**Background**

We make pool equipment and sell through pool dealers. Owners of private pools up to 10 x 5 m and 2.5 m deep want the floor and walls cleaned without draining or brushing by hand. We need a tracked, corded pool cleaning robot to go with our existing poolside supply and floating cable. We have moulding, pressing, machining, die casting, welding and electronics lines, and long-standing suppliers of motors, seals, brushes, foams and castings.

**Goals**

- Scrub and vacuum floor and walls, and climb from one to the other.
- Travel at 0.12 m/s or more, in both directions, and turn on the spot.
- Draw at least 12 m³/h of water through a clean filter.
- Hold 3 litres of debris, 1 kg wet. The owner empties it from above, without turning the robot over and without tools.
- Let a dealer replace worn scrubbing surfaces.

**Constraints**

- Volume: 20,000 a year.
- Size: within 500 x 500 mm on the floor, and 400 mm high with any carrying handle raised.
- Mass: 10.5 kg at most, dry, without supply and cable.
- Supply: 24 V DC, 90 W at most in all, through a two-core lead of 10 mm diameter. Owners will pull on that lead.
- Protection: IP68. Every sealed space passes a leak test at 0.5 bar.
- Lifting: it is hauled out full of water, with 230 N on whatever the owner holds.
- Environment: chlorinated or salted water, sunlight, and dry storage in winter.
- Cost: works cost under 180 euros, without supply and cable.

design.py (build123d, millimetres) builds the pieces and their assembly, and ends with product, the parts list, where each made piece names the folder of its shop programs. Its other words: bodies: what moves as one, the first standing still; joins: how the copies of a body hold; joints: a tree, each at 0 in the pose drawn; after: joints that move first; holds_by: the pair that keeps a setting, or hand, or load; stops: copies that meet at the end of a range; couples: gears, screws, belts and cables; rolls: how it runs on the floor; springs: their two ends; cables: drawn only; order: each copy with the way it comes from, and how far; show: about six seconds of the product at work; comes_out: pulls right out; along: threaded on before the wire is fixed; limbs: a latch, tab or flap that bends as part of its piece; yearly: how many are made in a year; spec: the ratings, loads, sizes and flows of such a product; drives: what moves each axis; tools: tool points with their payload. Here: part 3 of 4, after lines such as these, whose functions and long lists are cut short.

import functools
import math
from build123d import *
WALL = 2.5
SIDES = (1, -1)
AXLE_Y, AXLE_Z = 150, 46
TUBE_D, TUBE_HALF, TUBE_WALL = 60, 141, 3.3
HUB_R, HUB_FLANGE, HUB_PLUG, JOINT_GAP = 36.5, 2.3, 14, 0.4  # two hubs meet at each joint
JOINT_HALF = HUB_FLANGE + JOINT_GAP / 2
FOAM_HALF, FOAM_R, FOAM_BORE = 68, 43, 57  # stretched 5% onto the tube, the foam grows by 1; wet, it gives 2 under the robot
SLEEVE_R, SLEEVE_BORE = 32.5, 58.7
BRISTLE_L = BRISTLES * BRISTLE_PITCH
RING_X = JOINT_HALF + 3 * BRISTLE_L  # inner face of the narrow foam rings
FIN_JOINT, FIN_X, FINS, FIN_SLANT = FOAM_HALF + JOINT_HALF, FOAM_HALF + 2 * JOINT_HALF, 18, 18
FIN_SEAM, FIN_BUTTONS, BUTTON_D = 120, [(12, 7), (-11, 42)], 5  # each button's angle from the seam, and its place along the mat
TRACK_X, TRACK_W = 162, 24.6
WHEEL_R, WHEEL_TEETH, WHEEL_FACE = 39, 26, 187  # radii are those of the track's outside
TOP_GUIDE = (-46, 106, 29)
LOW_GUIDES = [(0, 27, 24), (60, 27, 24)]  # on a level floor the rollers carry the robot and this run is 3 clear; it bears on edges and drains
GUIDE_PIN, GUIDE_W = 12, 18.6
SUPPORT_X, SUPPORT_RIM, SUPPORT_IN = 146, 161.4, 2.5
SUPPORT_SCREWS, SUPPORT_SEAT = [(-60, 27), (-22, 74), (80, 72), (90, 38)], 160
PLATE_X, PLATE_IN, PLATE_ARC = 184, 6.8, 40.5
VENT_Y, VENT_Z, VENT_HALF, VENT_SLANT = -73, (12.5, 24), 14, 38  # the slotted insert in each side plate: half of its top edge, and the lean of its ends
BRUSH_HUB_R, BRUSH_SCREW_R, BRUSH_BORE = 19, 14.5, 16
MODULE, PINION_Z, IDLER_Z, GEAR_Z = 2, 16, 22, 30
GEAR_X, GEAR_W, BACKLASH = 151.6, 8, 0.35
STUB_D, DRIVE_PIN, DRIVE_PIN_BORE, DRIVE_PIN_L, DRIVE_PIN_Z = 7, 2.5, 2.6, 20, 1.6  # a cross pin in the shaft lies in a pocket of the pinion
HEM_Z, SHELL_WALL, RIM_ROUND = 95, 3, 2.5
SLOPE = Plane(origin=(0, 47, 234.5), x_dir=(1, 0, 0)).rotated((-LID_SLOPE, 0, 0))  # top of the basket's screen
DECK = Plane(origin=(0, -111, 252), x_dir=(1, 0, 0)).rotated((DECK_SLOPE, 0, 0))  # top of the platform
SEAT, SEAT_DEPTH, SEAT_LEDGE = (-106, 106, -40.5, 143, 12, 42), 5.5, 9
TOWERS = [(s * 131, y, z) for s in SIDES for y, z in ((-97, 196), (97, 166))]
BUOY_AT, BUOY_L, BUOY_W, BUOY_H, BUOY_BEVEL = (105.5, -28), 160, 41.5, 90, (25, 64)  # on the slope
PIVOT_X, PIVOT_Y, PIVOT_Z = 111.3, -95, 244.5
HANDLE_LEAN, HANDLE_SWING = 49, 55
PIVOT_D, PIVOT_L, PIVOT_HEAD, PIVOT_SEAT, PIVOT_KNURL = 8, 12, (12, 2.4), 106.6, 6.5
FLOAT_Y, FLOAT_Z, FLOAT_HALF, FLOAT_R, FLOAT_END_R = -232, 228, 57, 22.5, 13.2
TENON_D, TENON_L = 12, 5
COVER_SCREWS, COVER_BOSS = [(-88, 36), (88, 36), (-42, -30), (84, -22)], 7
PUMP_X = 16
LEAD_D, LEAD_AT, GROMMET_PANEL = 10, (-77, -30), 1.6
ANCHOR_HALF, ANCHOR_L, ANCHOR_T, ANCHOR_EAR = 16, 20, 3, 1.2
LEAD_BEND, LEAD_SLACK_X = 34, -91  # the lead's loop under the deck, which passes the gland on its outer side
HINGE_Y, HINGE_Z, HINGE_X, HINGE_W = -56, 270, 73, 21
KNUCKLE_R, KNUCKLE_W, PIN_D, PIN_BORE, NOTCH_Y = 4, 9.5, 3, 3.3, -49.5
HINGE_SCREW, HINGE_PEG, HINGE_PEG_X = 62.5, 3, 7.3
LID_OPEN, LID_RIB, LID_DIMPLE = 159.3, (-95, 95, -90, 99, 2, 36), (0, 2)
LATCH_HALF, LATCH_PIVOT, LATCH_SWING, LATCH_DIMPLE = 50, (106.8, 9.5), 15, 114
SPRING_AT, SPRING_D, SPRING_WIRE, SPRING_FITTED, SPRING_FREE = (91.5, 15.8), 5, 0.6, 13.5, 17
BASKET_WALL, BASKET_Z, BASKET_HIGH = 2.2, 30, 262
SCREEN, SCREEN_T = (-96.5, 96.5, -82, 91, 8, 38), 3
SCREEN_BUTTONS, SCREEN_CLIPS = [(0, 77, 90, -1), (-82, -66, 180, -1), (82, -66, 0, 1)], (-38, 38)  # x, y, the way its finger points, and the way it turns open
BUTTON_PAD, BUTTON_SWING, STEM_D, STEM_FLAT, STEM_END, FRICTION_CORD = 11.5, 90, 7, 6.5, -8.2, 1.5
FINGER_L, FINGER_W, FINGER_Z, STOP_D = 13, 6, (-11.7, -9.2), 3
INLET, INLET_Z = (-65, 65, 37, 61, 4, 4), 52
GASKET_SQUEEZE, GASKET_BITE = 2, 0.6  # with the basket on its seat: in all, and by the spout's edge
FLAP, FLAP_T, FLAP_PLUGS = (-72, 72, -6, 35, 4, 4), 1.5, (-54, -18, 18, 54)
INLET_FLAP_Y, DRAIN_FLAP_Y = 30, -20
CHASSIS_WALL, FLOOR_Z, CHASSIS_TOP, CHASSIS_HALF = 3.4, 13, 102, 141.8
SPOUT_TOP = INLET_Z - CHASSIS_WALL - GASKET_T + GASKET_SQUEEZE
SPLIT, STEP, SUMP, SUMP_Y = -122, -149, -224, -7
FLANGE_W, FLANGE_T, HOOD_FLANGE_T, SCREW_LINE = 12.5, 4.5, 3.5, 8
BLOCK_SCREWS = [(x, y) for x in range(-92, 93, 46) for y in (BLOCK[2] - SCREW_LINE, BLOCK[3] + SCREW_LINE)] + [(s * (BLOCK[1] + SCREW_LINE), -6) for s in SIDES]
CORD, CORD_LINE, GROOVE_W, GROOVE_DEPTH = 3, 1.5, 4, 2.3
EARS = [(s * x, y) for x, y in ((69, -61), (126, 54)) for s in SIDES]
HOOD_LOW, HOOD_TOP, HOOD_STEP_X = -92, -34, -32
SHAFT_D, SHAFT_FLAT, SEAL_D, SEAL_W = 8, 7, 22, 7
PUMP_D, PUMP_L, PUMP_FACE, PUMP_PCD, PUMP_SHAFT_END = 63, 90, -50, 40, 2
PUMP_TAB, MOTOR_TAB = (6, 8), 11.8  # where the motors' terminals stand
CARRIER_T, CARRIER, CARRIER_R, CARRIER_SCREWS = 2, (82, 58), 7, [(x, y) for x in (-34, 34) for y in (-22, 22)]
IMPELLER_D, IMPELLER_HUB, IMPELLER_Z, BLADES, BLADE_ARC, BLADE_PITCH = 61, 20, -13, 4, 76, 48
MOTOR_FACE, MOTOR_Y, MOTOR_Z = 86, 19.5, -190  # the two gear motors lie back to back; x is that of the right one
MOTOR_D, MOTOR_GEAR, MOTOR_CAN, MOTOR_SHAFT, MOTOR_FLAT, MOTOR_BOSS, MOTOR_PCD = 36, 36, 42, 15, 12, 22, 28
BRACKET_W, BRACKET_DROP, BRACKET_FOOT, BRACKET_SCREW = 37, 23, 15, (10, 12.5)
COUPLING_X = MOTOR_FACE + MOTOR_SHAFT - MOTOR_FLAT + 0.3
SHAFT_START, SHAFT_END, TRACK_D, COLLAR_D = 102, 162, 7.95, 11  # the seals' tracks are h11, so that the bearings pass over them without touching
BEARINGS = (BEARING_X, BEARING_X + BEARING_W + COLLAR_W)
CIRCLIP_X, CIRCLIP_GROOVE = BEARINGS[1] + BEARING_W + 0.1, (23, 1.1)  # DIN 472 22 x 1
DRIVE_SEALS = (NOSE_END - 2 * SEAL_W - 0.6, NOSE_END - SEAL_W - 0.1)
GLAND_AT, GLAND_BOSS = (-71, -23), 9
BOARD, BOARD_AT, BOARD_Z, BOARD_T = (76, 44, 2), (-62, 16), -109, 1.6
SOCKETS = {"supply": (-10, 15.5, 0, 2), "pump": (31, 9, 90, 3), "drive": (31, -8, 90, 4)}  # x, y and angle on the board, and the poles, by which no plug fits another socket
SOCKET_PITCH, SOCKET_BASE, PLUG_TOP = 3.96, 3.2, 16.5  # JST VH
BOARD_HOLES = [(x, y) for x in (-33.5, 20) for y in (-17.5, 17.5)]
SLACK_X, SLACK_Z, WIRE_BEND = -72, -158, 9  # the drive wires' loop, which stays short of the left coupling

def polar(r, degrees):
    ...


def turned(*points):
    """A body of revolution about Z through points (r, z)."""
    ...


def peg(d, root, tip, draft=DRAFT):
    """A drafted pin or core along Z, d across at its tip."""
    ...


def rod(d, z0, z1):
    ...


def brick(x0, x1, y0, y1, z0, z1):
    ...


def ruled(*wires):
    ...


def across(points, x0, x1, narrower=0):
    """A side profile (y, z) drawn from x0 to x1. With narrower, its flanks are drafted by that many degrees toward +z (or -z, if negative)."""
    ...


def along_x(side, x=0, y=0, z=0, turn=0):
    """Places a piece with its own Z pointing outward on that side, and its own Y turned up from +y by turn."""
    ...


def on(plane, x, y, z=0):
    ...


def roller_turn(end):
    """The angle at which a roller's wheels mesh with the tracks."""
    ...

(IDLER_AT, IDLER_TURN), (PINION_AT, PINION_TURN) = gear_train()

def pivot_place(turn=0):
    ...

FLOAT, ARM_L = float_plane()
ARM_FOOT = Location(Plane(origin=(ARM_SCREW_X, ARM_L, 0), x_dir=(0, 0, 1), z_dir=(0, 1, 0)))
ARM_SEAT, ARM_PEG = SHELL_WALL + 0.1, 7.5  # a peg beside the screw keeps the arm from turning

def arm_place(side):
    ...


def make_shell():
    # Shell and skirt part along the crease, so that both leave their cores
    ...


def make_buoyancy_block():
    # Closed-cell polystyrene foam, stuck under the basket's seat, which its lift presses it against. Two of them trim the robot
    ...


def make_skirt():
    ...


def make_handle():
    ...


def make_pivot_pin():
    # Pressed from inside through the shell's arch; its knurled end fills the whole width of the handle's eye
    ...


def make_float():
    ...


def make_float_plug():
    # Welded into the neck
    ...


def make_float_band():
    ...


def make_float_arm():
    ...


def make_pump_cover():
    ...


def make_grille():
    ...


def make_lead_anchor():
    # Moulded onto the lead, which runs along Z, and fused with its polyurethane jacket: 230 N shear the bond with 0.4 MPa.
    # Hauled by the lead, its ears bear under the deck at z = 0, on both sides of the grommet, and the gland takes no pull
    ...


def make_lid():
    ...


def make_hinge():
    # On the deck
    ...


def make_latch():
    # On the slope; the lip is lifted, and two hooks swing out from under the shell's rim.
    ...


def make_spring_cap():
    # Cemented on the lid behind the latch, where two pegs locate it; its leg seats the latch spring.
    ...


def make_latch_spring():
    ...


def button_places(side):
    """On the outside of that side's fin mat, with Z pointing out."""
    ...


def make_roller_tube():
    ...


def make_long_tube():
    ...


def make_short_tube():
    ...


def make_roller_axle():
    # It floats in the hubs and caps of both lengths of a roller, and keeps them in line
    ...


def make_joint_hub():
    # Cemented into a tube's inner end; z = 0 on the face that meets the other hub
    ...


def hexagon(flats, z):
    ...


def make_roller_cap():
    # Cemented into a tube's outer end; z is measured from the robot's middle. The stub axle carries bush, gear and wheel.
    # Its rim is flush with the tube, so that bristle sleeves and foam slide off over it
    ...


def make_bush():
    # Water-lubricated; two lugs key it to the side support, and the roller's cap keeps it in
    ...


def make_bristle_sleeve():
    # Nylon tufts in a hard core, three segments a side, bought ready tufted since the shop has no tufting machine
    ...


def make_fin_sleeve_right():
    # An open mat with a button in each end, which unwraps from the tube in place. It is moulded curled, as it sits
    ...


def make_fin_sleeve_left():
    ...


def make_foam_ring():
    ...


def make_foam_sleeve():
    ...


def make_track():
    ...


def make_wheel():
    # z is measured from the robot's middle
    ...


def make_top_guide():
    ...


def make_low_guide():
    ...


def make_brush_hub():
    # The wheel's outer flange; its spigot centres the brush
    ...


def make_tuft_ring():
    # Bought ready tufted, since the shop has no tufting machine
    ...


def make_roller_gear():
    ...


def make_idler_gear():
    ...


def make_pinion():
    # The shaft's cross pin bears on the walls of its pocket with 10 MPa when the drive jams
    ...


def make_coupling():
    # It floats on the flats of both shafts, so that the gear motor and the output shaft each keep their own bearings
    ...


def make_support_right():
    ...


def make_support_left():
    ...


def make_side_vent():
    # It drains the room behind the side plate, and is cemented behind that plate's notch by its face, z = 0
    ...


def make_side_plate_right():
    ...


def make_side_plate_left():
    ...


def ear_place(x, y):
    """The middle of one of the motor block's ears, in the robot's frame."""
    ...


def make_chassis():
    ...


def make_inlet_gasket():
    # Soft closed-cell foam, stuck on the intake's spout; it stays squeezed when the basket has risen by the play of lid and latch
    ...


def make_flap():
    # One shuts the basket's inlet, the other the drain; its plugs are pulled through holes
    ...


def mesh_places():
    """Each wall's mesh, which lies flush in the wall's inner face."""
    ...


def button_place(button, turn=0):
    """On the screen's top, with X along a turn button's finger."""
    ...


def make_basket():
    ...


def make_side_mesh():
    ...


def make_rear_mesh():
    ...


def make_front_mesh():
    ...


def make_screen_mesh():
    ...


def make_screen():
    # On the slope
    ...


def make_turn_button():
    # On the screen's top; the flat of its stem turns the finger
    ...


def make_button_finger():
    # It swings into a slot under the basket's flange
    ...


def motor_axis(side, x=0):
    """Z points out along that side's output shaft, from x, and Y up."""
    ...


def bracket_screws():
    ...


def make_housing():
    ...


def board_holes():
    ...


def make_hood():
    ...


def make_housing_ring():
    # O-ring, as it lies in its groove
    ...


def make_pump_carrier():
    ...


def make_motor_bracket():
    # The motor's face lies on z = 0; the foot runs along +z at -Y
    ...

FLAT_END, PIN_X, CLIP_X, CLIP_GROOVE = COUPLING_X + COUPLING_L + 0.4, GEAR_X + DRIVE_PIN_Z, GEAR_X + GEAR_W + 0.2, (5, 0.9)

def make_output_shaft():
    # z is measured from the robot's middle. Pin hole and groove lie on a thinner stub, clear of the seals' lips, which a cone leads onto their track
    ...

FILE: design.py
def blade_section(degrees, low, high, r0=IMPELLER_HUB / 2 - 1, r1=IMPELLER_D / 2):
    z = IMPELLER_Z + 3.5 + BLADE_PITCH * degrees / 360
    return Wire.make_polygon([(*polar(r, -degrees), z + h) for r, h in ((r0, low), (r1, low), (r1, high), (r0, high))])


def blade(low, high, *radii):
    return Solid.make_loft([blade_section(BLADE_ARC * k / 6, low, high, *radii) for k in range(7)])


def make_impeller():
    # On the pump's axis. A flat drives it and a screw in the shaft's end holds it.
    r, top = IMPELLER_HUB / 2, PUMP_SHAFT_END + WALL
    with BuildPart() as impeller:
        add(turned((0, IMPELLER_Z), (r, IMPELLER_Z), (r - 0.2, top - 2), (r - 2, top), (0, top)))
        with PolarLocations(0, BLADES):
            add(blade(-1.1, 1.1))
            add(blade(-18, 0, r - 1, r + 2) & peg(2 * r + 0.4, top, IMPELLER_Z))  # under a blade the hub's draft runs the other way
        add(turned((6.3, IMPELLER_Z - 1), (r - 1.9, IMPELLER_Z - 1), (r - 2.1, PUMP_SHAFT_END - 1), (6.5, PUMP_SHAFT_END - 1)), mode=Mode.SUBTRACT)
        flat = SHAFT_FLAT - SHAFT_D / 2 + 0.03
        add(peg(SHAFT_D + 0.04, IMPELLER_Z - 1, PUMP_SHAFT_END, 0.55).cut(across([(flat + 0.16, IMPELLER_Z - 1), (9, IMPELLER_Z - 1), (9, PUMP_SHAFT_END), (flat, PUMP_SHAFT_END)], -9, 9)), mode=Mode.SUBTRACT)
        add(rod(4.5, 0, top + 1), mode=Mode.SUBTRACT)
    return impeller.part


def make_board():
    with BuildPart() as board:
        with BuildSketch():
            RectangleRounded(*BOARD)
            with Locations(BOARD_HOLES):
                Circle(1.6, mode=Mode.SUBTRACT)
            for x, y, angle, poles in SOCKETS.values():
                with Locations(Location((x, y), angle)), GridLocations(SOCKET_PITCH, 0, poles, 1):
                    Circle(0.85, mode=Mode.SUBTRACT)
        extrude(amount=BOARD_T)
    return board.part


# ================================================================ bought parts
def make_pump_motor():
    # Brushed, 63 mm frame, with its own two ball bearings; its face lies on z = 0
    r = PUMP_D / 2
    with BuildPart() as motor:
        add(turned((4.1, 4), (SEAL_D / 2 - 0.05, 4), (SEAL_D / 2 - 0.05, 0), (r - 1, 0), (r, -1), (r, 2 - PUMP_L), (r - 2, -PUMP_L), (9, -PUMP_L), (8, -PUMP_L - 2), (0, -PUMP_L - 2), (0, 4 - PUMP_L), (4.1, 4 - PUMP_L),
                   (4.1, 12 - PUMP_L), (19, 12 - PUMP_L), (19, -12), (4.1, -12)))
        with PolarLocations(PUMP_PCD / 2, 4, 45):
            add(rod(4, -8, 1), mode=Mode.SUBTRACT)
        add([brick(-r - 3, -r + 2, s * PUMP_TAB[0] - 2.4, s * PUMP_TAB[0] + 2.4, PUMP_TAB[1] - 0.4 - PUMP_L, PUMP_TAB[1] + 0.4 - PUMP_L) for s in SIDES])  # terminals
    return motor.part


def make_pump_rotor():
    end = PUMP_SHAFT_END - PUMP_FACE
    with BuildPart() as rotor:
        add(turned((0, 5 - PUMP_L), (4, 5 - PUMP_L), (4, 12.3 - PUMP_L), (18.5, 12.3 - PUMP_L), (18.5, -12.3), (4, -12.3), (4, end - 0.5), (3.5, end), (2, end), (2, end - 10), (0, end - 10)))
        add(brick(-5, 5, SHAFT_FLAT - SHAFT_D / 2, 5, IMPELLER_Z - PUMP_FACE - 0.5, end + 1), mode=Mode.SUBTRACT)
    return rotor.part


def make_gear_motor():
    # Planetary gear motor, 36 mm; its face lies on z = 0
    r, end = MOTOR_D / 2, -MOTOR_GEAR - MOTOR_CAN
    with BuildPart() as motor:
        add(turned((4.1, 2.5), (MOTOR_BOSS / 2, 2.5), (MOTOR_BOSS / 2, 0), (r - 0.4, 0), (r, -0.4), (r, 0.4 - MOTOR_GEAR), (r - 0.5, -MOTOR_GEAR), (r - 0.1, -MOTOR_GEAR - 0.4), (r - 0.1, end + 1), (r - 1.1, end),
                   (5.7, end), (5.7, end - 2), (0, end - 2), (0, -7), (4.1, -7)))
        with PolarLocations(MOTOR_PCD / 2, 4, 45):
            add(rod(3, -7, 1), mode=Mode.SUBTRACT)
        add([brick(s * MOTOR_TAB - 0.25, s * MOTOR_TAB + 0.25, -1.6, 1.6, end - 6, end + 1) for s in SIDES])  # terminals
    return motor.part


def make_gear_motor_shaft():
    with BuildPart() as shaft:
        add(turned((0, -7), (SHAFT_D / 2, -7), (SHAFT_D / 2, MOTOR_SHAFT - 0.4), (SHAFT_D / 2 - 0.4, MOTOR_SHAFT), (0, MOTOR_SHAFT)))
        add(brick(-5, 5, SHAFT_FLAT - SHAFT_D / 2, 5, MOTOR_SHAFT - MOTOR_FLAT, MOTOR_SHAFT + 1), mode=Mode.SUBTRACT)
    return shaft.part


def make_shaft_seal():
    # Its open side, with the stainless garter spring, faces +z and the water; the room between the two seals of a shaft is packed with waterproof grease
    r, h, w = TRACK_D / 2, (SEAL_D - TRACK_D) / 2, SEAL_W
    ring = [(0.93, 0), (1, 0.1), (1, 0.9), (0.93, 1), (0.76, 1), (0.72, 0.95), (0.72, 0.28)]
    lip = [(0.3, 0.28), (0.25, 0.42), (0.4, 0.58), (0.4, 0.74), (0.36, 0.88), (0.3, 0.95), (0.23, 0.95), (0, 0.72), (0.205, 0.28), (0.22, 0)]
    return turned(*[(r + a * h, b * w) for a, b in ring], *[(r + a * w, b * w) for a, b in lip])


def make_bearing_outer():
    return turned((6.55, 0), (10.7, 0), (11, 0.3), (11, 6.7), (10.7, 7), (6.55, 7))


def make_bearing_inner():
    return turned((4, 0), (6.25, 0), (6.25, 7), (4, 7))


def make_circlip():
    outer = CIRCLIP_GROOVE[0] / 2
    with BuildPart() as ring:
        with BuildSketch():
            Circle(outer)
            with Locations((0, -0.5)):
                Circle(outer - 2, mode=Mode.SUBTRACT)
            with Locations([(s * 4.6, -8.1) for s in SIDES]):
                Circle(2)
                Circle(1, mode=Mode.SUBTRACT)
            Rectangle(5.1, 2 * outer, align=(Align.CENTER, Align.MAX), mode=Mode.SUBTRACT)
        extrude(amount=1)
    return ring.part


def make_drive_pin():
    with BuildPart() as pin:
        Cylinder(DRIVE_PIN / 2, DRIVE_PIN_L, align=(Align.CENTER, Align.CENTER, Align.MIN))
    return pin.part


def make_push_rivet():
    # Its head bears on z = 0; the barb springs out inside the tube
    r, grip = BUTTON_D / 2 - 0.05, SLEEVE_R - TUBE_D / 2 + TUBE_WALL + 0.2
    return turned((0, -grip - 3), (r - 0.8, -grip - 3), (r + 0.45, -grip - 0.5), (r + 0.45, -grip), (r, -grip), (r, 0), (4.5, 0), (4.5, 1), (3.2, 1.2), (2.8, 3), (1.5, 4), (0, 4))


def make_friction_ring():
    with BuildPart() as ring:
        Torus((STEM_D + FRICTION_CORD) / 2, FRICTION_CORD / 2)
    return ring.part


def make_socket(poles=2):
    # JST VH header; the board's top lies on z = 0, and the wall at +y keys and locks the plug
    half = poles * SOCKET_PITCH / 2 - 0.06
    with BuildPart() as socket:
        add(brick(-half, half, -4.8, 2, 0, SOCKET_BASE))
        add(across([(2, 0), (3.2, 0), (3.2, 7), (3.7, 7), (2.6, 9.4), (2, 9.4)], 1.2 - half, half - 1.2))
        with GridLocations(SOCKET_PITCH, 0, poles, 1):
            add(brick(-0.57, 0.57, -0.57, 0.57, -3.7, 10.9))
    return socket.part


def make_plug(poles=2):
    # JST VH plug with its crimped contacts, in the socket's frame
    half = poles * SOCKET_PITCH / 2 - 0.06
    with BuildPart() as plug:
        add(brick(-half, half, -4.8, 1.9, SOCKET_BASE, PLUG_TOP))
        add(across([(1.9, 10.4), (3.9, 10.4), (3.9, 6.9), (3.3, 6.9), (4, 5), (4.9, 5), (4.9, 14), (3.9, 14), (3.9, 11.6), (1.9, 11.6)], -2.2, 2.2))
        with GridLocations(SOCKET_PITCH, 0, poles, 1):
            add([brick(-0.57, 0.57, -0.57, 0.57, 0, 11), rod(3, 11, PLUG_TOP)], mode=Mode.SUBTRACT)
    return plug.part


def make_gland():
    # Body, seal and dome nut; the sealing ring lies on z = 0
    with BuildPart() as gland:
        add(turned((5.4, -7), (7.3, -7), (8, -6.3), (8, 0), (9.5, 0), (9.5, 1), (8, 1), (8, 14), (9.1, 14), (9.1, 17), (8.2, 20.5), (6.2, 23), (LEAD_D / 2, 23), (LEAD_D / 2, 5.5), (5.4, 5.5)))
        for z0, z1 in ((1, 5.5), (6.5, 14.7)):
            add(ruled(hexagon(19, z0), hexagon(19, z1)).cut(rod(15, 0, 20)))
    return gland.part


def make_grommet():
    low = -GROMMET_PANEL
    return turned((LEAD_D / 2, low - 2), (8.4, low - 2), (9, low), (7, low), (7, 0), (9, 0), (8.4, 2), (LEAD_D / 2, 2))


def pan_head(head, high, d, length, point):
    with BuildPart() as screw:
        add(turned((0, -length), (d / 2 - point / 2, -length), (d / 2, point - length), (d / 2, 0), (head / 2, 0), (head / 2, 0.5 * high), (0.33 * head, high), (0, high)))
        for angle in (0, 90):  # cross recess
            add(Rot(0, 0, angle) * across([(-0.28 * head, high + 0.1), (0.28 * head, high + 0.1), (0.08 * head, 0.35 * high), (-0.08 * head, 0.35 * high)], -0.06 * head, 0.06 * head), mode=Mode.SUBTRACT)
    return screw.part


def make_tapping_screw(d=4.2, length=16):
    return pan_head(1.9 * d, 0.83 * d, d, length, 0.8 * d)


def make_machine_screw(d=4, length=8):
    return pan_head({3: 5.6, 4: 8}[d], {3: 2.4, 4: 3.1}[d], d, length, 0.12 * d)


def make_grooved_pin(length=40):
    # Its three ridges, 3.2 across, bite into hinge or latch and are not drawn
    r = PIN_D / 2
    return turned((0, 0), (r - 0.3, 0), (r, 0.3), (r, length - 0.3), (r - 0.3, length), (0, length))


def make_washer():
    return turned((2.15, 0), (6, 0), (6, 1), (2.15, 1))

def make_e_clip():
    with BuildPart() as clip:
        with BuildSketch():
            Circle(5.5)
            Circle(CLIP_GROOVE[0] / 2, mode=Mode.SUBTRACT)
            with Locations((5, 0)):
                Rectangle(10, 4.3, mode=Mode.SUBTRACT)
        extrude(amount=0.7)
    return clip.part


# ================================================================ assembly
def deck(x=0, y=0, z=0):
    return DECK.location * Pos(x, y, z)


def roller(end, side, x=0):
    """On the axle at that end, x from the middle toward that side."""
    return along_x(side, x, end * AXLE_Y, AXLE_Z, roller_turn(end))


def drive_shaft(side, x=0):
    return along_x(side, x, *PINION_AT, PINION_TURN)


def socket_place(name):
    x, y, angle, _ = SOCKETS[name]
    return BOARD_PLACE * Pos(x, y, BOARD_T) * Rot(0, 0, angle)


UPWARD = Rot(180, 0, 0)  # a screw that goes in from below
BOARD_PLACE = deck(*BOARD_AT, BOARD_Z) * UPWARD
HUBS = [(end, side) for end in (-1, 1) for side in SIDES]
JOINTS = {-1: 0, 1: FIN_JOINT}  # x at which each roller is divided
GUIDE_X = TRACK_X + 0.4 + GUIDE_W / 2
FLOAT_AXIS = FLOAT.location * Rot(0, 90, 0)
BUTTON_PLACES = [SLOPE.location * button_place(button) for button in SCREEN_BUTTONS]

if __name__ == "__main__":
    flap, side_mesh, seal, vent = make_flap(), make_side_mesh(), make_shaft_seal(), make_side_vent()
    motor, motor_shaft, bracket, coupling, shaft = make_gear_motor(), make_gear_motor_shaft(), make_motor_bracket(), make_coupling(), make_output_shaft()
    outer, inner, circlip, drive_pin, e_clip, washer = make_bearing_outer(), make_bearing_inner(), make_circlip(), make_drive_pin(), make_e_clip(), make_washer()
    pinion, idler, gear, axle, joint_hub, rivet = make_pinion(), make_idler_gear(), make_roller_gear(), make_roller_axle(), make_joint_hub(), make_push_rivet()
    tube, cap, bush, wheel, hub, tufts = make_roller_tube(), make_roller_cap(), make_bush(), make_wheel(), make_brush_hub(), make_tuft_ring()
    bristles, ring, track, top_guide, low_guide = make_bristle_sleeve(), make_foam_ring(), make_track(), make_top_guide(), make_low_guide()
    arm, hinge, pivot_pin, hinge_pin, latch_pin = make_float_arm(), make_hinge(), make_pivot_pin(), make_grooved_pin(40), make_grooved_pin(16)
    button, finger, friction_ring, buoy = make_turn_button(), make_button_finger(), make_friction_ring(), make_buoyancy_block()
    large, short, medium, long, stub, small = (make_tapping_screw(*size) for size in ((4.2, 16), (4.2, 13), (3.5, 13), (3.5, 16), (3.5, 9.5), (2.9, 9.5)))
    m4, m3 = make_machine_screw(4, 8), make_machine_screw(3, 6)
    assembly = Compound(children=[
        Location() * make_chassis(),  # Chassis-1
        Pos(0, 0, SPOUT_TOP - GASKET_BITE) * make_inlet_gasket(),  # Inlet gasket-1
        Pos(0, DRAIN_FLAP_Y, FLOOR_Z) * Rot(0, 180, 0) * flap,  # Drain flap-1
        deck() * make_housing(),  # Motor housing-1
        *[deck() * motor_axis(side, x) * outer for side in SIDES for x in BEARINGS],  # Bearing outer ring
        *[drive_shaft(side, x) * inner for side in SIDES for x in BEARINGS],  # Bearing inner ring
        *[deck() * motor_axis(side, CIRCLIP_X) * circlip for side in SIDES],  # Circlip
        *[deck() * motor_axis(side, x) * seal for side in SIDES for x in DRIVE_SEALS],  # Drive seal
        *[drive_shaft(side) * shaft for side in SIDES],  # Output shaft
        *[drive_shaft(side, COUPLING_X) * coupling for side in SIDES],  # Coupling
        *[deck() * motor_axis(side, MOTOR_FACE) * motor for side in SIDES],  # Gear motor
        *[drive_shaft(side, MOTOR_FACE) * motor_shaft for side in SIDES],  # Gear motor shaft
        *[deck() * motor_axis(side, MOTOR_FACE) * bracket for side in SIDES],  # Motor bracket
        *[deck() * motor_axis(side, MOTOR_FACE) * Pos(*polar(MOTOR_PCD / 2, a), CARRIER_T) * m3 for side in SIDES for a in range(45, 360, 90)],  # Gear motor screw
        *[deck(x, y, MOTOR_Z - BRACKET_DROP + CARRIER_T) * stub for x, y in bracket_screws()],  # Bracket screw
        deck(0, 0, SPLIT - GROOVE_DEPTH / 2) * make_housing_ring(),  # Housing O-ring-1
        deck() * make_hood(),  # Motor hood-1
        *[deck(x, y, SPLIT + HOOD_FLANGE_T) * long for x, y in BLOCK_SCREWS],  # Hood screw
        *[deck(PUMP_X, 0, PUMP_FACE + 4.5 + k * SEAL_W) * seal for k in range(2)],  # Pump seal
        deck(PUMP_X, 0, PUMP_FACE) * make_pump_motor(),  # Pump motor-1
        deck(PUMP_X, 0, PUMP_FACE) * make_pump_rotor(),  # Pump rotor-1
        deck(PUMP_X, 0, PUMP_FACE) * make_pump_carrier(),  # Pump carrier-1
        *[deck(PUMP_X, 0, PUMP_FACE + CARRIER_T) * Pos(*polar(PUMP_PCD / 2, a)) * m4 for a in range(45, 360, 90)],  # Pump motor screw
        *[deck(PUMP_X + x, y, PUMP_FACE) * UPWARD * medium for x, y in CARRIER_SCREWS],  # Carrier screw
        deck(PUMP_X) * make_impeller(),  # Impeller-1
        deck(PUMP_X, 0, PUMP_SHAFT_END + WALL) * m4,  # Impeller screw-1
        BOARD_PLACE * make_board(),  # Control board-1
        socket_place("supply") * make_socket(SOCKETS["supply"][3]),  # Supply socket-1
        socket_place("pump") * make_socket(SOCKETS["pump"][3]),  # Pump socket-1
        socket_place("drive") * make_socket(SOCKETS["drive"][3]),  # Drive socket-1
        socket_place("supply") * make_plug(SOCKETS["supply"][3]),  # Supply plug-1
        socket_place("pump") * make_plug(SOCKETS["pump"][3]),  # Pump plug-1
        socket_place("drive") * make_plug(SOCKETS["drive"][3]),  # Drive plug-1
        *[deck(x, y, BOARD_Z - BOARD_T) * UPWARD * small for x, y in board_holes()],  # Board screw
        deck(*GLAND_AT, HOOD_LOW) * make_gland(),  # Cable gland-1
        deck(*LEAD_AT, -SHELL_WALL) * make_lead_anchor(),  # Lead anchor-1
        *[Pos(0, 0, 1.6) * Pos(ear_place(*ear)) * large for ear in EARS],  # Block screw
        *[roller(-1, side) * tube for side in SIDES],  # Roller tube
        roller(1, 1) * make_short_tube(),  # Short tube-1
        roller(1, -1) * make_long_tube(),  # Long tube-1
        *[roller(end, side) * cap for end, side in HUBS],  # Roller cap
        *[roller(end, side, side * JOINTS[end] + JOINT_GAP / 2) * joint_hub for end, side in HUBS],  # Joint hub
        *[roller(end, -1) * axle for end in JOINTS],  # Roller axle
        *[roller(-1, side, JOINT_HALF + k * BRISTLE_L) * bristles for side in SIDES for k in range(3)],  # Bristle sleeve
        *[roller(-1, side, RING_X) * ring for side in SIDES],  # Foam ring
        roller(1, 1, -FOAM_HALF) * make_foam_sleeve(),  # Foam sleeve-1
        roller(1, 1, FIN_X) * make_fin_sleeve_right(),  # Right fin sleeve-1
        roller(1, -1, FIN_X) * make_fin_sleeve_left(),  # Left fin sleeve-1
        *[roller(1, side, FIN_X) * place * rivet for side in SIDES for place in button_places(side)],  # Fin button
        Location() * make_support_right(),  # Right side support-1
        Location() * make_support_left(),  # Left side support-1
        *[along_x(side, SUPPORT_X, end * AXLE_Y, AXLE_Z) * bush for end, side in HUBS],  # Roller bush
        *[along_x(side, SUPPORT_SEAT, y, z) * large for side in SIDES for y, z in SUPPORT_SCREWS],  # Support screw
        *[drive_shaft(side, PIN_X) * Rot(-90, 0, 0) * Pos(0, 0, -DRIVE_PIN_L / 2) * drive_pin for side in SIDES],  # Drive pin
        *[drive_shaft(side, GEAR_X) * pinion for side in SIDES],  # Pinion
        *[drive_shaft(side, CLIP_X + 0.1) * e_clip for side in SIDES],  # E-clip
        *[along_x(side, GEAR_X, *IDLER_AT, IDLER_TURN) * idler for side in SIDES],  # Idler gear
        *[along_x(side, GEAR_X + GEAR_W + 0.3, *IDLER_AT) * washer for side in SIDES],  # Idler washer
        *[along_x(side, GEAR_X + GEAR_W + 1.3, *IDLER_AT) * short for side in SIDES],  # Idler screw
        *[roller(-1, side, GEAR_X) * gear for side in SIDES],  # Roller gear
        *[roller(end, side) * wheel for end, side in HUBS],  # Track wheel
        *[roller(end, side, WHEEL_FACE) * large for end, side in HUBS],  # Wheel screw
        *[along_x(side, GUIDE_X, *TOP_GUIDE[:2]) * top_guide for side in SIDES],  # Top guide wheel
        *[along_x(side, GUIDE_X, y, z) * low_guide for side in SIDES for y, z, _ in LOW_GUIDES],  # Low guide wheel
        *[Pos(side * (TRACK_X + TRACK_W / 2), 0, 0) * track for side in SIDES],  # Track
        Location() * make_side_plate_right(),  # Right side plate-1
        Location() * make_side_plate_left(),  # Left side plate-1
        *[Location(Plane(origin=(side * (PLATE_X - WALL), VENT_Y, 0), x_dir=(0, side, 0), z_dir=(side, 0, 0))) * vent for side in SIDES],  # Side vent
        *[roller(end, side, WHEEL_FACE) * hub for end, side in HUBS],  # Brush hub
        *[roller(end, side, WHEEL_FACE + 2 * WALL) * Pos(*polar(BRUSH_SCREW_R, a)) * long for end, side in HUBS for a in (0, 120, 240)],  # Hub screw
        *[roller(end, side, WHEEL_FACE + WALL) * tufts for end, side in HUBS],  # Side brush
        Location() * make_skirt(),  # Skirt-1
        Location() * make_shell(),  # Shell-1
        *[SLOPE.location * Pos(side * BUOY_AT[0], BUOY_AT[1], -SEAT_DEPTH - SHELL_WALL) * Rot(0, 0, 90 - 90 * side) * buoy for side in SIDES],  # Buoyancy block
        *[Pos(x, y, top - WALL) * UPWARD * large for x, y, top in TOWERS],  # Shell screw
        pivot_place() * make_handle(),  # Handle-1
        *[along_x(side, PIVOT_SEAT, PIVOT_Y, PIVOT_Z) * pivot_pin for side in SIDES],  # Pivot pin
        FLOAT_AXIS * make_float(),  # Float-1
        FLOAT_AXIS * Pos(0, 0, FLOAT_HALF + TENON_L) * make_float_plug(),  # Float plug-1
        FLOAT_AXIS * make_float_band(),  # Float band-1
        *[arm_place(side) * arm for side in SIDES],  # Float arm
        *[arm_place(side) * ARM_FOOT * Pos(0, 0, ARM_SEAT) * medium for side in SIDES],  # Arm screw
        deck() * make_pump_cover(),  # Pump cover-1
        *[deck(x, y, -COVER_BOSS - SHELL_WALL) * UPWARD * small for x, y in COVER_SCREWS],  # Cover screw
        deck(PUMP_X) * make_grille(),  # Outlet grille-1
        deck(*LEAD_AT) * make_grommet(),  # Grommet-1
        *[deck(side * HINGE_X) * hinge for side in SIDES],  # Hinge
        *[deck(side * HINGE_X, HINGE_SCREW, -SHELL_WALL) * UPWARD * small for side in SIDES],  # Hinge screw
        *[along_x(side, HINGE_X - 20, HINGE_Y, HINGE_Z) * hinge_pin for side in SIDES],  # Hinge pin
        SLOPE.location * make_lid(),  # Lid-1
        SLOPE.location * make_latch(),  # Latch-1
        *[SLOPE.location * along_x(side, LATCH_HALF - 9, *LATCH_PIVOT) * latch_pin for side in SIDES],  # Latch pin
        SLOPE.location * make_spring_cap(),  # Spring cap-1
        SLOPE.location * Pos(0, *SPRING_AT) * Rot(-90, 0, 0) * make_latch_spring(),  # Latch spring-1
        Location() * make_basket(),  # Basket-1
        Pos(0, INLET_FLAP_Y, INLET_Z) * flap,  # Inlet flap-1
        *[place * side_mesh for name, place in mesh_places() if name == "side"],  # Side mesh
        dict(mesh_places())["rear"] * make_rear_mesh(),  # Rear mesh-1
        dict(mesh_places())["front"] * make_front_mesh(),  # Front mesh-1
        SLOPE.location * make_screen(),  # Basket screen-1
        SLOPE.location * Pos(0, 0, -SCREEN_T) * make_screen_mesh(),  # Screen mesh-1
        *[place * button for place in BUTTON_PLACES],  # Turn button
        *[place * Pos(0, 0, 0.2 - FRICTION_CORD / 2) * friction_ring for place in BUTTON_PLACES],  # Friction ring
        *[place * finger for place in BUTTON_PLACES],  # Button finger
        *[place * Pos(0, 0, FINGER_Z[0]) * UPWARD * small for place in BUTTON_PLACES],  # Button screw
    ])


# ================================================================ product
def copies(name, *numbers):
    return [f"{name}-{n}" for n in numbers]


def upto(name, count):
    return copies(name, *range(1, count + 1))


def xyz(vector):
    return [round(v, 4) for v in Vector(vector)]


def put(what, way, travel, **more):
    return {"put": [what] if isinstance(what, str) else what, "from": xyz(way), "travel": travel, **more}


def laid_in(what, *moves):
    return {"put": [what] if isinstance(what, str) else what, "path": [xyz(move) for move in moves]}


def made(folder, material, finish, **more):
    return {"folder": folder, "material": material, "finish": finish, **more}


def tapped(d, pitch, at, z0, z1):
    return {"male": False, "d": d, "pitch": pitch, "from": [*at, z0], "to": [*at, z1]}


def stainless(name, finish="stainless steel"):
    return {"bought": name, "material": "stainless steel 316", "finish": finish}


WHITE, ORANGE, BLACK, GREY, NATURAL = "#f0f0ee plastic", "#e0480f plastic", "#141416 plastic", "#98989a plastic", "#e8e6dc plastic"
ACETAL, STEEL = "acetal (POM)", "galvanised steel DX51D"
GEAR_MOTOR, PUMP_MOTOR = "brushed gear motor, 36 mm planetary 100:1, 24 V, 0.5 A, 60 rpm, 1.3 N m", "brushed dc motor 63 mm, 24 V, 50 W, 2800 rpm, 0.17 N m"
SEAL = {"bought": "rotary shaft seal 8 x 22 x 7, type A, nbr, with stainless steel 316 garter spring, greased", "material": "rubber NBR", "finish": "black rubber", "grams": 5.1}
UP, NORMAL, LID_UP, LID_OUT = Vector(0, 0, 1), DECK.z_dir, SLOPE.z_dir, SLOPE.y_dir
RIGHT, LEFT = Vector(1, 0, 0), Vector(-1, 0, 0)
FLAP_ROOT, LID_CLEAR = 5, 110  # the basket passes the lid at that angle
FLAP_LEAF = [[FLAP[0] - 1, FLAP_ROOT, -1], [FLAP[1] + 1, FLAP[3] + 1, FLAP_T + 1]]
SIDE_NAMES = {1: "Right", -1: "Left"}
HANDS = [(n, side, SIDE_NAMES[side].lower()) for n, side in enumerate(SIDES, 1)]  # number of the copies, side and name
TUBES = ("Roller tube-1", "Roller tube-2", "Short tube-1", "Long tube-1")  # in the order of HUBS
MESHES, BUTTONS = [*upto("Side mesh", 2), "Rear mesh-1", "Front mesh-1"], {n: f"turn button {n}" for n in (1, 2, 3)}
LID_UP_FIRST = {"latch": LATCH_SWING, "lid": LID_CLEAR}
GUIDE_WHEELS = [(f"{SIDE_NAMES[side].lower()} {name}", copy, side, guide) for k, side in enumerate(SIDES) for name, copy, guide in (
    ("top guide", f"Top guide wheel-{k + 1}", TOP_GUIDE), ("middle guide", f"Low guide wheel-{2 * k + 1}", LOW_GUIDES[0]), ("front guide", f"Low guide wheel-{2 * k + 2}", LOW_GUIDES[1]))]


def share(name, n, each):
    """The nth lot of so many copies."""
    return copies(name, *range(each * (n - 1) + 1, each * n + 1))


def hub_copies(n):
    return [TUBES[n - 1], *(f"{name}-{n}" for name in ("Joint hub", "Roller cap", "Track wheel", "Wheel screw", "Brush hub", "Side brush")), *share("Hub screw", n, 3)]


def hinge_x(name, y, z, x=0, on_body="frame", **more):
    return {"name": name, "type": "hinge", "on": on_body, "moves": name, "at": [x, y, z], "axis": [1, 0, 0], **more}


def roller_steps(n, side, sleeves):
    """One length of a roller, from its tube outward."""
    way = RIGHT * side
    return [{"put": [TUBES[n - 1]]}, put(f"Joint hub-{n}", -way, 20), *[put(copy, way, 220) for copy in sleeves], put(f"Roller cap-{n}", way, 30)]


def button_steps(n, side):
    return [put(copy, Plane(roller(1, side, FIN_X) * place).z_dir, 25) for copy, place in zip(share("Fin button", n, 2), button_places(side))]


def shaft_steps(n, side, hand):
    """The bearings are pressed against the shaft's collar, and the whole against the nose's shoulder; the seals follow the circlip."""
    way, (first, second) = RIGHT * side, ([f"Bearing outer ring-{k}", f"Bearing inner ring-{k}"] for k in (2 * n - 1, 2 * n))
    return [{"group": f"{hand} shaft", "steps": [{"put": [f"Output shaft-{n}"]}, put(first, -way, 25), put(second, way, 40), put(f"Coupling-{n}", -way, 15)]},
            put(f"@{hand} shaft", way, 65), put(f"Circlip-{n}", way, 30), *[put(copy, way, 30) for copy in share("Drive seal", n, 2)]]


def side_steps(n, side, hand):
    """Gears, wheels, track, plate and brushes of one side."""
    way, hubs, shaft = RIGHT * side, (n, n + 2), Plane(drive_shaft(side))
    return [put(f"Drive pin-{n}", shaft.y_dir, 15), *[put(f"{name}-{n}", way, 40) for name in ("Roller gear", "Idler gear", "Idler washer", "Idler screw", "Pinion")], put(f"E-clip-{n}", -shaft.x_dir, 10),
            put(copies("Track wheel", *hubs), way, 30), put(copies("Wheel screw", *hubs), way, 20), put([copy for _, copy, s, _ in GUIDE_WHEELS if s == side], way, 25), put(f"Track-{n}", way, 30),
            {"group": f"{hand} plate", "steps": [{"put": [f"{SIDE_NAMES[side]} side plate-1"]}, put(f"Side vent-{n}", -way, 40)]}, put(f"@{hand} plate", way, 45),
            put(copies("Brush hub", *hubs), way, 15), put(copies("Side brush", *hubs), way, 15), put([copy for hub in hubs for copy in share("Hub screw", hub, 3)], way, 40)]


def on_deck(point, way):
    return ["frame", xyz(on(DECK, *point)), xyz(on(DECK, *way) - DECK.origin)]


def pole(name, number, z):
    """A point on the axis of one of a socket's poles, on the deck."""
    return DECK.to_local_coords((socket_place(name) * Pos((number - (SOCKETS[name][3] + 1) / 2) * SOCKET_PITCH, 0, z)).position)


def core(name, number, d, colour, *points):
    """A wire from its contact in a plug, through (point, direction) pairs on the deck."""
    start = [(pole(name, number, z), (0, 0, -1)) for z in (11, PLUG_TOP + 1)]
    return {"d": d, "finish": f"{colour} plastic", "through": [on_deck(*point) for point in (*start, *points)]}


def supply_core(number, colour):
    x, y, z = pole("supply", number, PLUG_TOP + 1)
    reach, gland_x = (y - GLAND_AT[1]) / 2, GLAND_AT[0] + (number - 1.5) * 3
    return core("supply", number, 2.6, colour, (((x + gland_x) / 2, y - reach, z - reach), (0, -1, 0)), ((gland_x, GLAND_AT[1], z), (0, 0, 1)), ((gland_x, GLAND_AT[1], LEAD_END), (0, 0, 1)))


def lead_slack():
    """One turn over the low side of the hood, between gland and anchor: the deck gives under a haul, and the gland takes no pull."""
    (x0, y0), (x1, y1), r, x = GLAND_AT, LEAD_AT, LEAD_BEND, LEAD_SLACK_X
    z = HOOD_LOW + LEAD_D / 2 + 1 + r
    return [((x0, y0, z), UP), ((x0, y0 + r, z + r), (0, 1, 0)), (((x0 + x) / 2, y0 + 2 * r, z), (-0.3, 0, -1)), ((x, y0 + r, z - r), (0, -1, 0)), ((x1 - 4, y1, z), (0.3, 0, 1))]


def pump_core(tab, colour):
    number = 2 * tab - 1  # the middle pole is empty
    start, end = pole("pump", number, PLUG_TOP + 7), Vector(PUMP_X - PUMP_D / 2 - 1.8, (3 - 2 * tab) * PUMP_TAB[0], PUMP_FACE - PUMP_L + PUMP_TAB[1] - 0.4)
    run = Vector(end.X - start.X, end.Y - start.Y, 0)
    return core("pump", number, 2, colour, (start, (0, 0, -1)), (start + run / 2 - (0, 0, run.length / 2), run.normalized()), (start + run, (0, 0, 1)), (end, (0, 0, 1)))


def drive_core(side, tab, colour):
    """Its loop over the left gear motor lets the hood lie beside the housing while the plug goes in or out."""
    number = tab + 1 + side  # poles 1 and 2 feed the left motor, 3 and 4 the right one
    x, y, z = pole("drive", number, PLUG_TOP + 1)
    end = Vector(side * (MOTOR_FACE - MOTOR_GEAR - MOTOR_CAN - 3), MOTOR_Y + (3 - 2 * tab) * MOTOR_TAB, MOTOR_Z + 1.6)
    out, back = z - WIRE_BEND, SLACK_Z + 3 * side
    turn = (SLACK_X - (out - back) / 2, y, (out + back) / 2)
    return core("drive", number, 2, colour, ((x - WIRE_BEND, y, out), LEFT), ((SLACK_X, y, out), LEFT), (turn, -UP), ((SLACK_X, y, back), RIGHT),
                ((end.X - WIRE_BEND, end.Y, back), RIGHT), ((end.X, end.Y, back - WIRE_BEND), -UP), (end, -UP))


LEAD_END, CORES = HOOD_LOW - GLAND_BOSS - 2, ((1, "red"), (2, "black"))


product = {
    "name": "Tracked pool cleaning robot",
    "yearly": 20000,
    "pieces": {
        "Chassis": made("chassis", "ABS", BLACK),
        "Inlet gasket": made("inlet_gasket", "foam", "#1b1b1d plastic"),
        "Drain flap": made("flap", "rubber EPDM", "black rubber"),
        "Inlet flap": made("flap", "rubber EPDM", "black rubber"),
        "Motor housing": made("housing", "PBT-GF30", "#2a2a2c plastic"),
        "Motor hood": made("hood", "PBT-GF30", "#2a2a2c plastic", threads=[tapped(16, 1.5, GLAND_AT, HOOD_LOW, HOOD_LOW - GLAND_BOSS)]),
        "Output shaft": made("output_shaft", "stainless steel 316", "stainless steel"),
        "Coupling": made("coupling", "sintered steel", "steel"),
        "Motor bracket": made("motor_bracket", STEEL, "zinc steel"),
        "Pump carrier": made("pump_carrier", STEEL, "zinc steel"),
        "Impeller": made("impeller", "PA6-GF30", BLACK),
        "Control board": made("board", "FR4", "green"),
        "Roller tube": made("roller_tube", "PVC", BLACK),
        "Short tube": made("short_tube", "PVC", BLACK),
        "Long tube": made("long_tube", "PVC", BLACK),
        "Roller cap": made("roller_cap", "PVC", BLACK),
        "Joint hub": made("joint_hub", "PVC", BLACK),
        "Roller axle": made("roller_axle", "stainless steel 316", "stainless steel"),
        "Foam ring": made("foam_ring", "foam", GREY),
        "Foam sleeve": made("foam_sleeve", "foam", GREY),
        "Right fin sleeve": made("fin_sleeve_right", "rubber EPDM", "#b4b6b8 plastic"),
        "Left fin sleeve": made("fin_sleeve_left", "rubber EPDM", "#b4b6b8 plastic"),
        "Right side support": made("support_right", "ABS", BLACK),
        "Left side support": made("support_left", "ABS", BLACK),
        "Roller bush": made("bush", ACETAL, BLACK),
        "Pinion": made("pinion", ACETAL, BLACK),
        "Idler gear": made("idler_gear", ACETAL, NATURAL),
        "Roller gear": made("roller_gear", ACETAL, BLACK),
        "Track wheel": made("wheel", ACETAL, BLACK),
        "Top guide wheel": made("top_guide", ACETAL, BLACK),
        "Low guide wheel": made("low_guide", ACETAL, BLACK),
        "Track": made("track", "TPU", "#1b1c20 plastic"),
        "Right side plate": made("side_plate_right", "ASA", ORANGE),
        "Left side plate": made("side_plate_left", "ASA", ORANGE),
        "Side vent": made("side_vent", "ABS", BLACK),
        "Brush hub": made("brush_hub", "PP", BLACK),
        "Skirt": made("skirt", "ASA", WHITE),
        "Shell": made("shell", "ASA", WHITE),
        "Buoyancy block": made("buoyancy_block", "foam", NATURAL),
        "Handle": made("handle", "ASA", ORANGE),
        "Pivot pin": made("pivot_pin", "stainless steel 316", "stainless steel"),
        "Float": made("float", "HDPE", ORANGE),
        "Float plug": made("float_plug", "HDPE", ORANGE),
        "Float band": made("float_band", "rubber EPDM", "black rubber"),
        "Float arm": made("float_arm", "ASA", ORANGE),
        "Pump cover": made("pump_cover", "ABS", BLACK),
        "Outlet grille": made("grille", "ABS", BLACK),
        "Lead anchor": made("lead_anchor", "TPU", BLACK),
        "Hinge": made("hinge", ACETAL, BLACK),
        "Lid": made("lid", "PC", "#4a4d55 clear"),
        "Latch": made("latch", "ASA", ORANGE),
        "Spring cap": made("spring_cap", "ABS", BLACK),
        "Latch spring": made("latch_spring", "stainless steel 304", "stainless steel"),
        "Basket": made("basket", "PP", BLACK),
        "Basket screen": made("screen", "PP", BLACK),
        "Turn button": made("turn_button", ACETAL, BLACK),
        "Button finger": made("button_finger", ACETAL, BLACK),
        "Side mesh": made("side_mesh", "fabric", "#8e9298 plastic"),
        "Rear mesh": made("rear_mesh", "fabric", "#8e9298 plastic"),
        "Front mesh": made("front_mesh", "fabric", "#8e9298 plastic"),
        "Screen mesh": made("screen_mesh", "fabric", "#8e9298 plastic"),
        "Gear motor": {"bought": GEAR_MOTOR, "material": "steel", "finish": "zinc steel", "grams": 340, "threads": [tapped(3, 0.5, polar(MOTOR_PCD / 2, a), 0, -7) for a in range(45, 360, 90)]},
        "Gear motor shaft": {"bought": GEAR_MOTOR, "material": "steel", "finish": "steel", "grams": 8},
        "Pump motor": {"bought": PUMP_MOTOR, "material": "steel", "finish": "black paint", "grams": 700, "threads": [tapped(4, 0.7, polar(PUMP_PCD / 2, a), 0, -8) for a in range(45, 360, 90)]},
        "Pump rotor": {"bought": PUMP_MOTOR, "material": "stainless steel 316", "finish": "stainless steel", "grams": 400,
                       "threads": [tapped(4, 0.7, (0, 0), PUMP_SHAFT_END - PUMP_FACE, PUMP_SHAFT_END - PUMP_FACE - 10)]},
        "Bearing outer ring": {"bought": "BEARING 608"},
        "Bearing inner ring": {"bought": "BEARING 608"},
        "Drive seal": SEAL,
        "Pump seal": SEAL,
        "Circlip": {"bought": "bore circlip DIN 472 22 x 1, groove 23 x 1.1", "material": "spring steel", "finish": "blackened steel", "grams": 1.012},
        "Friction ring": {"bought": "ORING 7x1.5", "material": "rubber EPDM", "finish": "black rubber"},
        "Housing O-ring": {"bought": "O-ring 184 x 3, NBR", "material": "rubber NBR", "finish": "black rubber", "grams": 5.2},
        "Cable gland": {"bought": "IP68 nylon gland M16 x 1.5 for a tapped wall and a 10 mm lead", "material": "PA6", "finish": BLACK, "grams": 6.4,
                        "threads": [{"male": True, "d": 16, "pitch": 1.5, "from": [0, 0, 0], "to": [0, 0, -7]}]},
        "Fin button": {"bought": "nylon push rivet for a 5 mm hole, grip 6, grey", "material": "PA6", "finish": "#b4b6b8 plastic", "grams": 0.35},
        "Bristle sleeve": {"bought": "roller brush segment 93 x 36, bore 60 with a key, nylon tufts in PP", "material": "PA6", "finish": "#0c0c0d plastic", "grams": 47},
        "Grommet": {"bought": "rubber grommet for a 14 mm hole, 14 x 10, 1.5 mm panel", "material": "rubber EPDM", "finish": "black rubber", "grams": 1.06},
        "Side brush": {"bought": "disc brush 86, bore 16, three holes on a circle of 29, nylon tufts in PP", "material": "PA6", "finish": "#0c0c0d plastic", "grams": 27},
        **{f"{name.title()} socket": {"bought": f"JST B{poles}P-VH header, {poles} poles, 10 A, with lock", "material": "PA6", "finish": NATURAL, "grams": round(0.3 * poles, 1)} for name, (*_, poles) in SOCKETS.items()},
        **{f"{name.title()} plug": {"bought": f"JST VHR-{poles}N plug with crimp contacts, {poles} poles, 10 A", "material": "PA6", "finish": NATURAL, "grams": round(0.4 * poles, 1)} for name, (*_, poles) in SOCKETS.items()},
        "E-clip": stainless("DIN6799 5"),
        "Idler washer": {**stainless("large washer ISO7093 M4, 12 x 1, stainless steel"), "grams": 0.8},
        "Drive pin": stainless("ISO2338 2.5x20"),
        "Hinge pin": {**stainless("grooved pin 3 x 40, ISO 8742, stainless steel"), "grams": 2.2},
        "Latch pin": {**stainless("grooved pin 3 x 16, ISO 8745, stainless steel"), "grams": 0.9},
        "Gear motor screw": stainless("ISO7045 M3x6"),  # the machine screws go in with thread locker
        **{f"{name} screw": stainless("ISO7045 M4x8") for name in ("Pump motor", "Impeller")},
        **{f"{name} screw": stainless("TAPPING 4.2x16") for name in ("Block", "Support", "Shell")},
        "Wheel screw": stainless("TAPPING 4.2x16", "blackened steel"),
        "Hub screw": stainless("TAPPING 3.5x16", "blackened steel"),
        "Idler screw": stainless("TAPPING 4.2x13"),
        **{f"{name} screw": stainless("TAPPING 3.5x13") for name in ("Carrier", "Arm")},
        **{f"{name} screw": stainless("TAPPING 2.9x9.5") for name in ("Board", "Cover", "Hinge", "Button")},
        "Hood screw": stainless("TAPPING 3.5x16"),
        "Bracket screw": stainless("TAPPING 3.5x9.5"),
    },
    "bodies": {
        "frame": ["Chassis-1"],
        **{f"{hand} bristle roller": [*hub_copies(n), f"Roller gear-{n}", *share("Bristle sleeve", n, 3), f"Foam ring-{n}", *["Roller axle-1"] * (side < 0)] for n, side, hand in HANDS},
        **{f"{hand} fin roller": [*hub_copies(n + 2), f"{SIDE_NAMES[side]} fin sleeve-1", *share("Fin button", n, 2), *["Foam sleeve-1", "Roller axle-2"] * (side < 0)] for n, side, hand in HANDS},
        **{f"{hand} idler": [f"Idler gear-{n}"] for n, _, hand in HANDS},
        **{f"{hand} output shaft": [*(f"{name}-{n}" for name in ("Output shaft", "Gear motor shaft", "Coupling", "Drive pin", "Pinion", "E-clip")), *share("Bearing inner ring", n, 2)] for n, _, hand in HANDS},
        **{name: [copy] for name, copy, _, _ in GUIDE_WHEELS},
        "impeller": ["Pump rotor-1", "Impeller-1", "Impeller screw-1"],
        "handle": ["Handle-1", *upto("Pivot pin", 2)],
        "lid": ["Lid-1", "Spring cap-1", "Latch spring-1"],
        "latch": ["Latch-1", *upto("Latch pin", 2)],
        "basket": ["Basket-1", "Inlet flap-1", *MESHES],
        "screen": ["Basket screen-1", "Screen mesh-1", *upto("Friction ring", 3)],
        **{name: [f"Turn button-{n}", f"Button finger-{n}", f"Button screw-{n}"] for n, name in BUTTONS.items()},
    },
    "joins": [
        ["Drain flap-1", "Chassis-1", "snap"], ["Inlet flap-1", "Basket-1", "snap"], ["Grommet-1", "Shell-1", "snap"], ["Inlet gasket-1", "Chassis-1", "glue"],
        *[[copy, "Motor housing-1", "press"] for copy in (*upto("Bearing outer ring", 4), *upto("Drive seal", 4))],
        *[[copy, "Motor hood-1", "press"] for copy in upto("Pump seal", 2)],
        *[[f"{name}-{n}", tube_copy, "glue"] for n, tube_copy in enumerate(TUBES, 1) for name in ("Roller cap", "Joint hub")],
        ["Foam sleeve-1", "Long tube-1", "press"],
        *[join for n, side, _ in HANDS for join in (
            *[[copy, f"Output shaft-{n}", "press"] for copy in share("Bearing inner ring", n, 2)], [f"Circlip-{n}", "Motor housing-1", "snap"], [f"E-clip-{n}", f"Output shaft-{n}", "snap"],
            [f"Foam ring-{n}", TUBES[n - 1], "press"], [f"{SIDE_NAMES[side]} fin sleeve-1", TUBES[n + 1], "press"], *[[copy, TUBES[n + 1], "snap"] for copy in share("Fin button", n, 2)],
            [f"{SIDE_NAMES[side]} side plate-1", f"{SIDE_NAMES[side]} side support-1", "snap"], [f"Side vent-{n}", f"{SIDE_NAMES[side]} side plate-1", "glue"],
            [f"Buoyancy block-{n}", "Shell-1", "glue"], [f"Pivot pin-{n}", "Handle-1", "press"], [f"Hinge pin-{n}", f"Hinge-{n}", "press"], [f"Latch pin-{n}", "Latch-1", "press"])],
        *[[f"{name.title()} socket-1", "Control board-1", "solder"] for name in SOCKETS], *[[f"{name.title()} plug-1", f"{name.title()} socket-1", "snap"] for name in SOCKETS],
        ["Float plug-1", "Float-1", "weld"], ["Float band-1", "Float-1", "press"],
        ["Outlet grille-1", "Pump cover-1", "snap"], ["Spring cap-1", "Lid-1", "glue"],
        *[["Basket-1", sheet, "overmould"] for sheet in MESHES], ["Basket screen-1", "Screen mesh-1", "overmould"],
    ],

    "joints": [
        *[joint for _, side, hand in HANDS for joint in (
            hinge_x(f"{hand} bristle roller", -AXLE_Y, AXLE_Z, side * SUPPORT_X), hinge_x(f"{hand} fin roller", AXLE_Y, AXLE_Z, side * SUPPORT_X),
            hinge_x(f"{hand} idler", *IDLER_AT, side * (GEAR_X + GEAR_W / 2)), hinge_x(f"{hand} output shaft", *PINION_AT, side * BEARINGS[1]))],
        *[hinge_x(name, *guide[:2], side * GUIDE_X) for name, _, side, guide in GUIDE_WHEELS],
        {"name": "impeller", "type": "hinge", "on": "frame", "moves": "impeller", "at": xyz(on(DECK, PUMP_X, 0, PUMP_FACE)), "axis": xyz(NORMAL)},  # anticlockwise from above: its left-hand blades lift the water, and drag tightens its screw
        hinge_x("handle", PIVOT_Y, PIVOT_Z, axis=[-1, 0, 0], range=[0, HANDLE_SWING], holds_by="hand"),
        hinge_x("lid", HINGE_Y, HINGE_Z, range=[0, LID_OPEN], holds_by="hand", after={"latch": LATCH_SWING, "handle": 0}),
        hinge_x("latch", *xyz(on(SLOPE, 0, *LATCH_PIVOT))[1:], on_body="lid", range=[0, LATCH_SWING]),
        {"name": "basket", "type": "slide", "on": "frame", "moves": "basket", "at": [0, 40, BASKET_Z], "axis": [0, 0, 1], "range": [0, 240], "comes_out": True, "holds_by": "hand", "after": LID_UP_FIRST},
        {"name": "screen", "type": "slide", "on": "basket", "moves": "screen", "at": xyz(SLOPE.origin), "axis": xyz(LID_UP), "range": [0, 60], "comes_out": True, "holds_by": "hand",
         "after": {**LID_UP_FIRST, **{name: BUTTON_SWING for name in BUTTONS.values()}}},
        *[{"name": name, "type": "hinge", "on": "screen", "moves": name, "at": xyz(BUTTON_PLACES[n - 1].position), "axis": xyz(LID_UP * SCREEN_BUTTONS[n - 1][3]), "range": [0, BUTTON_SWING],
           "holds_by": [f"Friction ring-{n}", f"Turn button-{n}"], "after": LID_UP_FIRST} for n, name in BUTTONS.items()],
    ],
    "limbs": [  # suction lifts the inlet flap; out of the pool, the water inside drops the drain flap
        {"name": "inlet flap", "of": "Inlet flap-1", "box": FLAP_LEAF, "at": [0, INLET_FLAP_Y + FLAP_ROOT, INLET_Z], "axis": [1, 0, 0], "range": [0, 70]},
        {"name": "drain flap", "of": "Drain flap-1", "box": FLAP_LEAF, "at": [0, DRAIN_FLAP_Y + FLAP_ROOT, FLOOR_Z], "axis": [-1, 0, 0], "range": [0, 20]},
    ],
    "stops": [{"joint": "handle", "at": at, "between": ["Handle-1", "Shell-1"]} for at in (0, HANDLE_SWING)]
    + [{"joint": "latch", "at": at, "between": ["Latch-1", "Lid-1"]} for at in (0, LATCH_SWING)]
    + [{"joint": "lid", "at": LID_OPEN, "between": ["Lid-1", "Handle-1"]}, {"joint": "basket", "at": 0, "between": ["Basket-1", "Shell-1"]}, {"joint": "screen", "at": 0, "between": ["Basket screen-1", "Basket-1"]}]
    + [{"joint": name, "at": at, "between": [f"Button finger-{n}", "Basket screen-1"]} for n, name in BUTTONS.items() for at in (0, BUTTON_SWING)],
    "couples": [couple for n, side, hand in HANDS for couple in (
        {"follows": f"{hand} idler", "drive": f"{hand} bristle roller", "ratio": -GEAR_Z / IDLER_Z, "between": [f"Idler gear-{n}", f"Roller gear-{n}"]},
        {"follows": f"{hand} output shaft", "drive": f"{hand} idler", "ratio": -IDLER_Z / PINION_Z, "between": [f"Pinion-{n}", f"Idler gear-{n}"]},
        {"follows": f"{hand} fin roller", "drive": f"{hand} bristle roller", "between": [f"Track wheel-{n + 2}", f"Track wheel-{n}"], "belt": f"Track-{n}"},
        *[{"follows": name, "drive": f"{hand} bristle roller", "between": [copy, f"Track wheel-{n}"], "belt": f"Track-{n}"} for name, copy, s, _ in GUIDE_WHEELS if s == side])],
    "rolls": {"along": [0, -1, 0], "wheels": [wheel for n, side, hand in HANDS for wheel in ([f"{hand} bristle roller", f"Foam ring-{n}"], [f"{hand} fin roller", f"{SIDE_NAMES[side]} fin sleeve-1"])]},
    "springs": [{"copy": "Latch spring-1", "from": ["lid", xyz(on(SLOPE, 0, *SPRING_AT))], "to": ["latch", xyz(on(SLOPE, 0, SPRING_AT[0] + SPRING_FITTED, SPRING_AT[1]))]}],
    # Each side has its own motor, gears, track and lengths of roller; run against each other, they turn the robot on the spot.
    # Under water it weighs 3 N, its centre of lift lies 17 above its centre of mass, and the jet presses it on floor or wall with 8 N.
    "drives": [  # the peaks are those that the board's current limits allow; the rollers' speed is that without load
        *[{"joint": f"{hand} bristle roller", "by": [f"Gear motor-{n}", f"Gear motor shaft-{n}"], "rated": 2.2, "peak": 2.3, "speed": 6 * 60 * PINION_Z / GEAR_Z, "brake": False} for n, _, hand in HANDS],
        {"joint": "impeller", "by": ["Pump motor-1", "Pump rotor-1"], "rated": 0.17, "peak": 0.2, "speed": 6 * 2800, "brake": False},
    ],
    "tools": [{"on": "Basket-1", "at": [0, 40, 100], "payload_kg": 1}],
    # Rails: 24 V d.c., 90 W and 3.75 A at most, from the poolside box, which is left out with its long cable and the swivel.
    #   +24V: lead (2 x 1.25 mm2), two-pole plug J1, 5 A fuse, surge diode.  +3V3: 78L33 on the board, 15 mA, for the controller and the accelerometer.
    #   Gear motors: an H-bridge DRV8870 each, limited to 0.53 A by its shunt; four-pole plug J2, 4 x 0.75 mm2.
    #   Pump motor: low-side MOSFET with shunt and diode, 2.6 A; the controller ramps it up at 3 A before the gear motors start, and slows it whenever the three motors together draw 3.6 A; three-pole plug J3, 2 x 0.75 mm2.
    #   The three-axis accelerometer gives pitch, roll and the jolt of meeting a wall; the shunts tell of a jam or a dry run. The button on the poolside box stops all drives by cutting the 24 V.
    "cables": [
        {"d": LEAD_D, "finish": "black rubber", "through": [
            on_deck((*GLAND_AT, LEAD_END), UP), *(on_deck(*point) for point in lead_slack()), *(on_deck((*LEAD_AT, z), UP) for z in (-SHELL_WALL - ANCHOR_L - 1, 2)),
            ["handle", [LEAD_AT[0], -154, 326], [0, -0.4, 0.9]], ["handle", [LEAD_AT[0], -190, 373], [0, -0.75, 0.65]]]},
        *[wire(number, colour) for wire in (supply_core, pump_core) for number, colour in CORES],
        *[drive_core(side, number, colour) for side in SIDES for number, colour in CORES],
    ],
    "order": [
        {"put": ["Chassis-1"]},
        put("Drain flap-1", -UP, 10), put("Inlet gasket-1", UP, 160),
        *[{"group": f"{hand} motor", "steps": [{"put": [f"Gear motor-{n}", f"Gear motor shaft-{n}"]}, put(f"Motor bracket-{n}", RIGHT * side, 25), put(share("Gear motor screw", n, 4), RIGHT * side, 30)]} for n, side, hand in HANDS],
        {"group": "pump motor", "steps": [{"put": ["Pump motor-1", "Pump rotor-1"]}, put("Pump carrier-1", NORMAL, 60), put(upto("Pump motor screw", 4), NORMAL, 60)]},
        {"group": "board", "steps": [{"put": ["Control board-1"]}, put([f"{name.title()} socket-1" for name in SOCKETS], -NORMAL, 10)]},
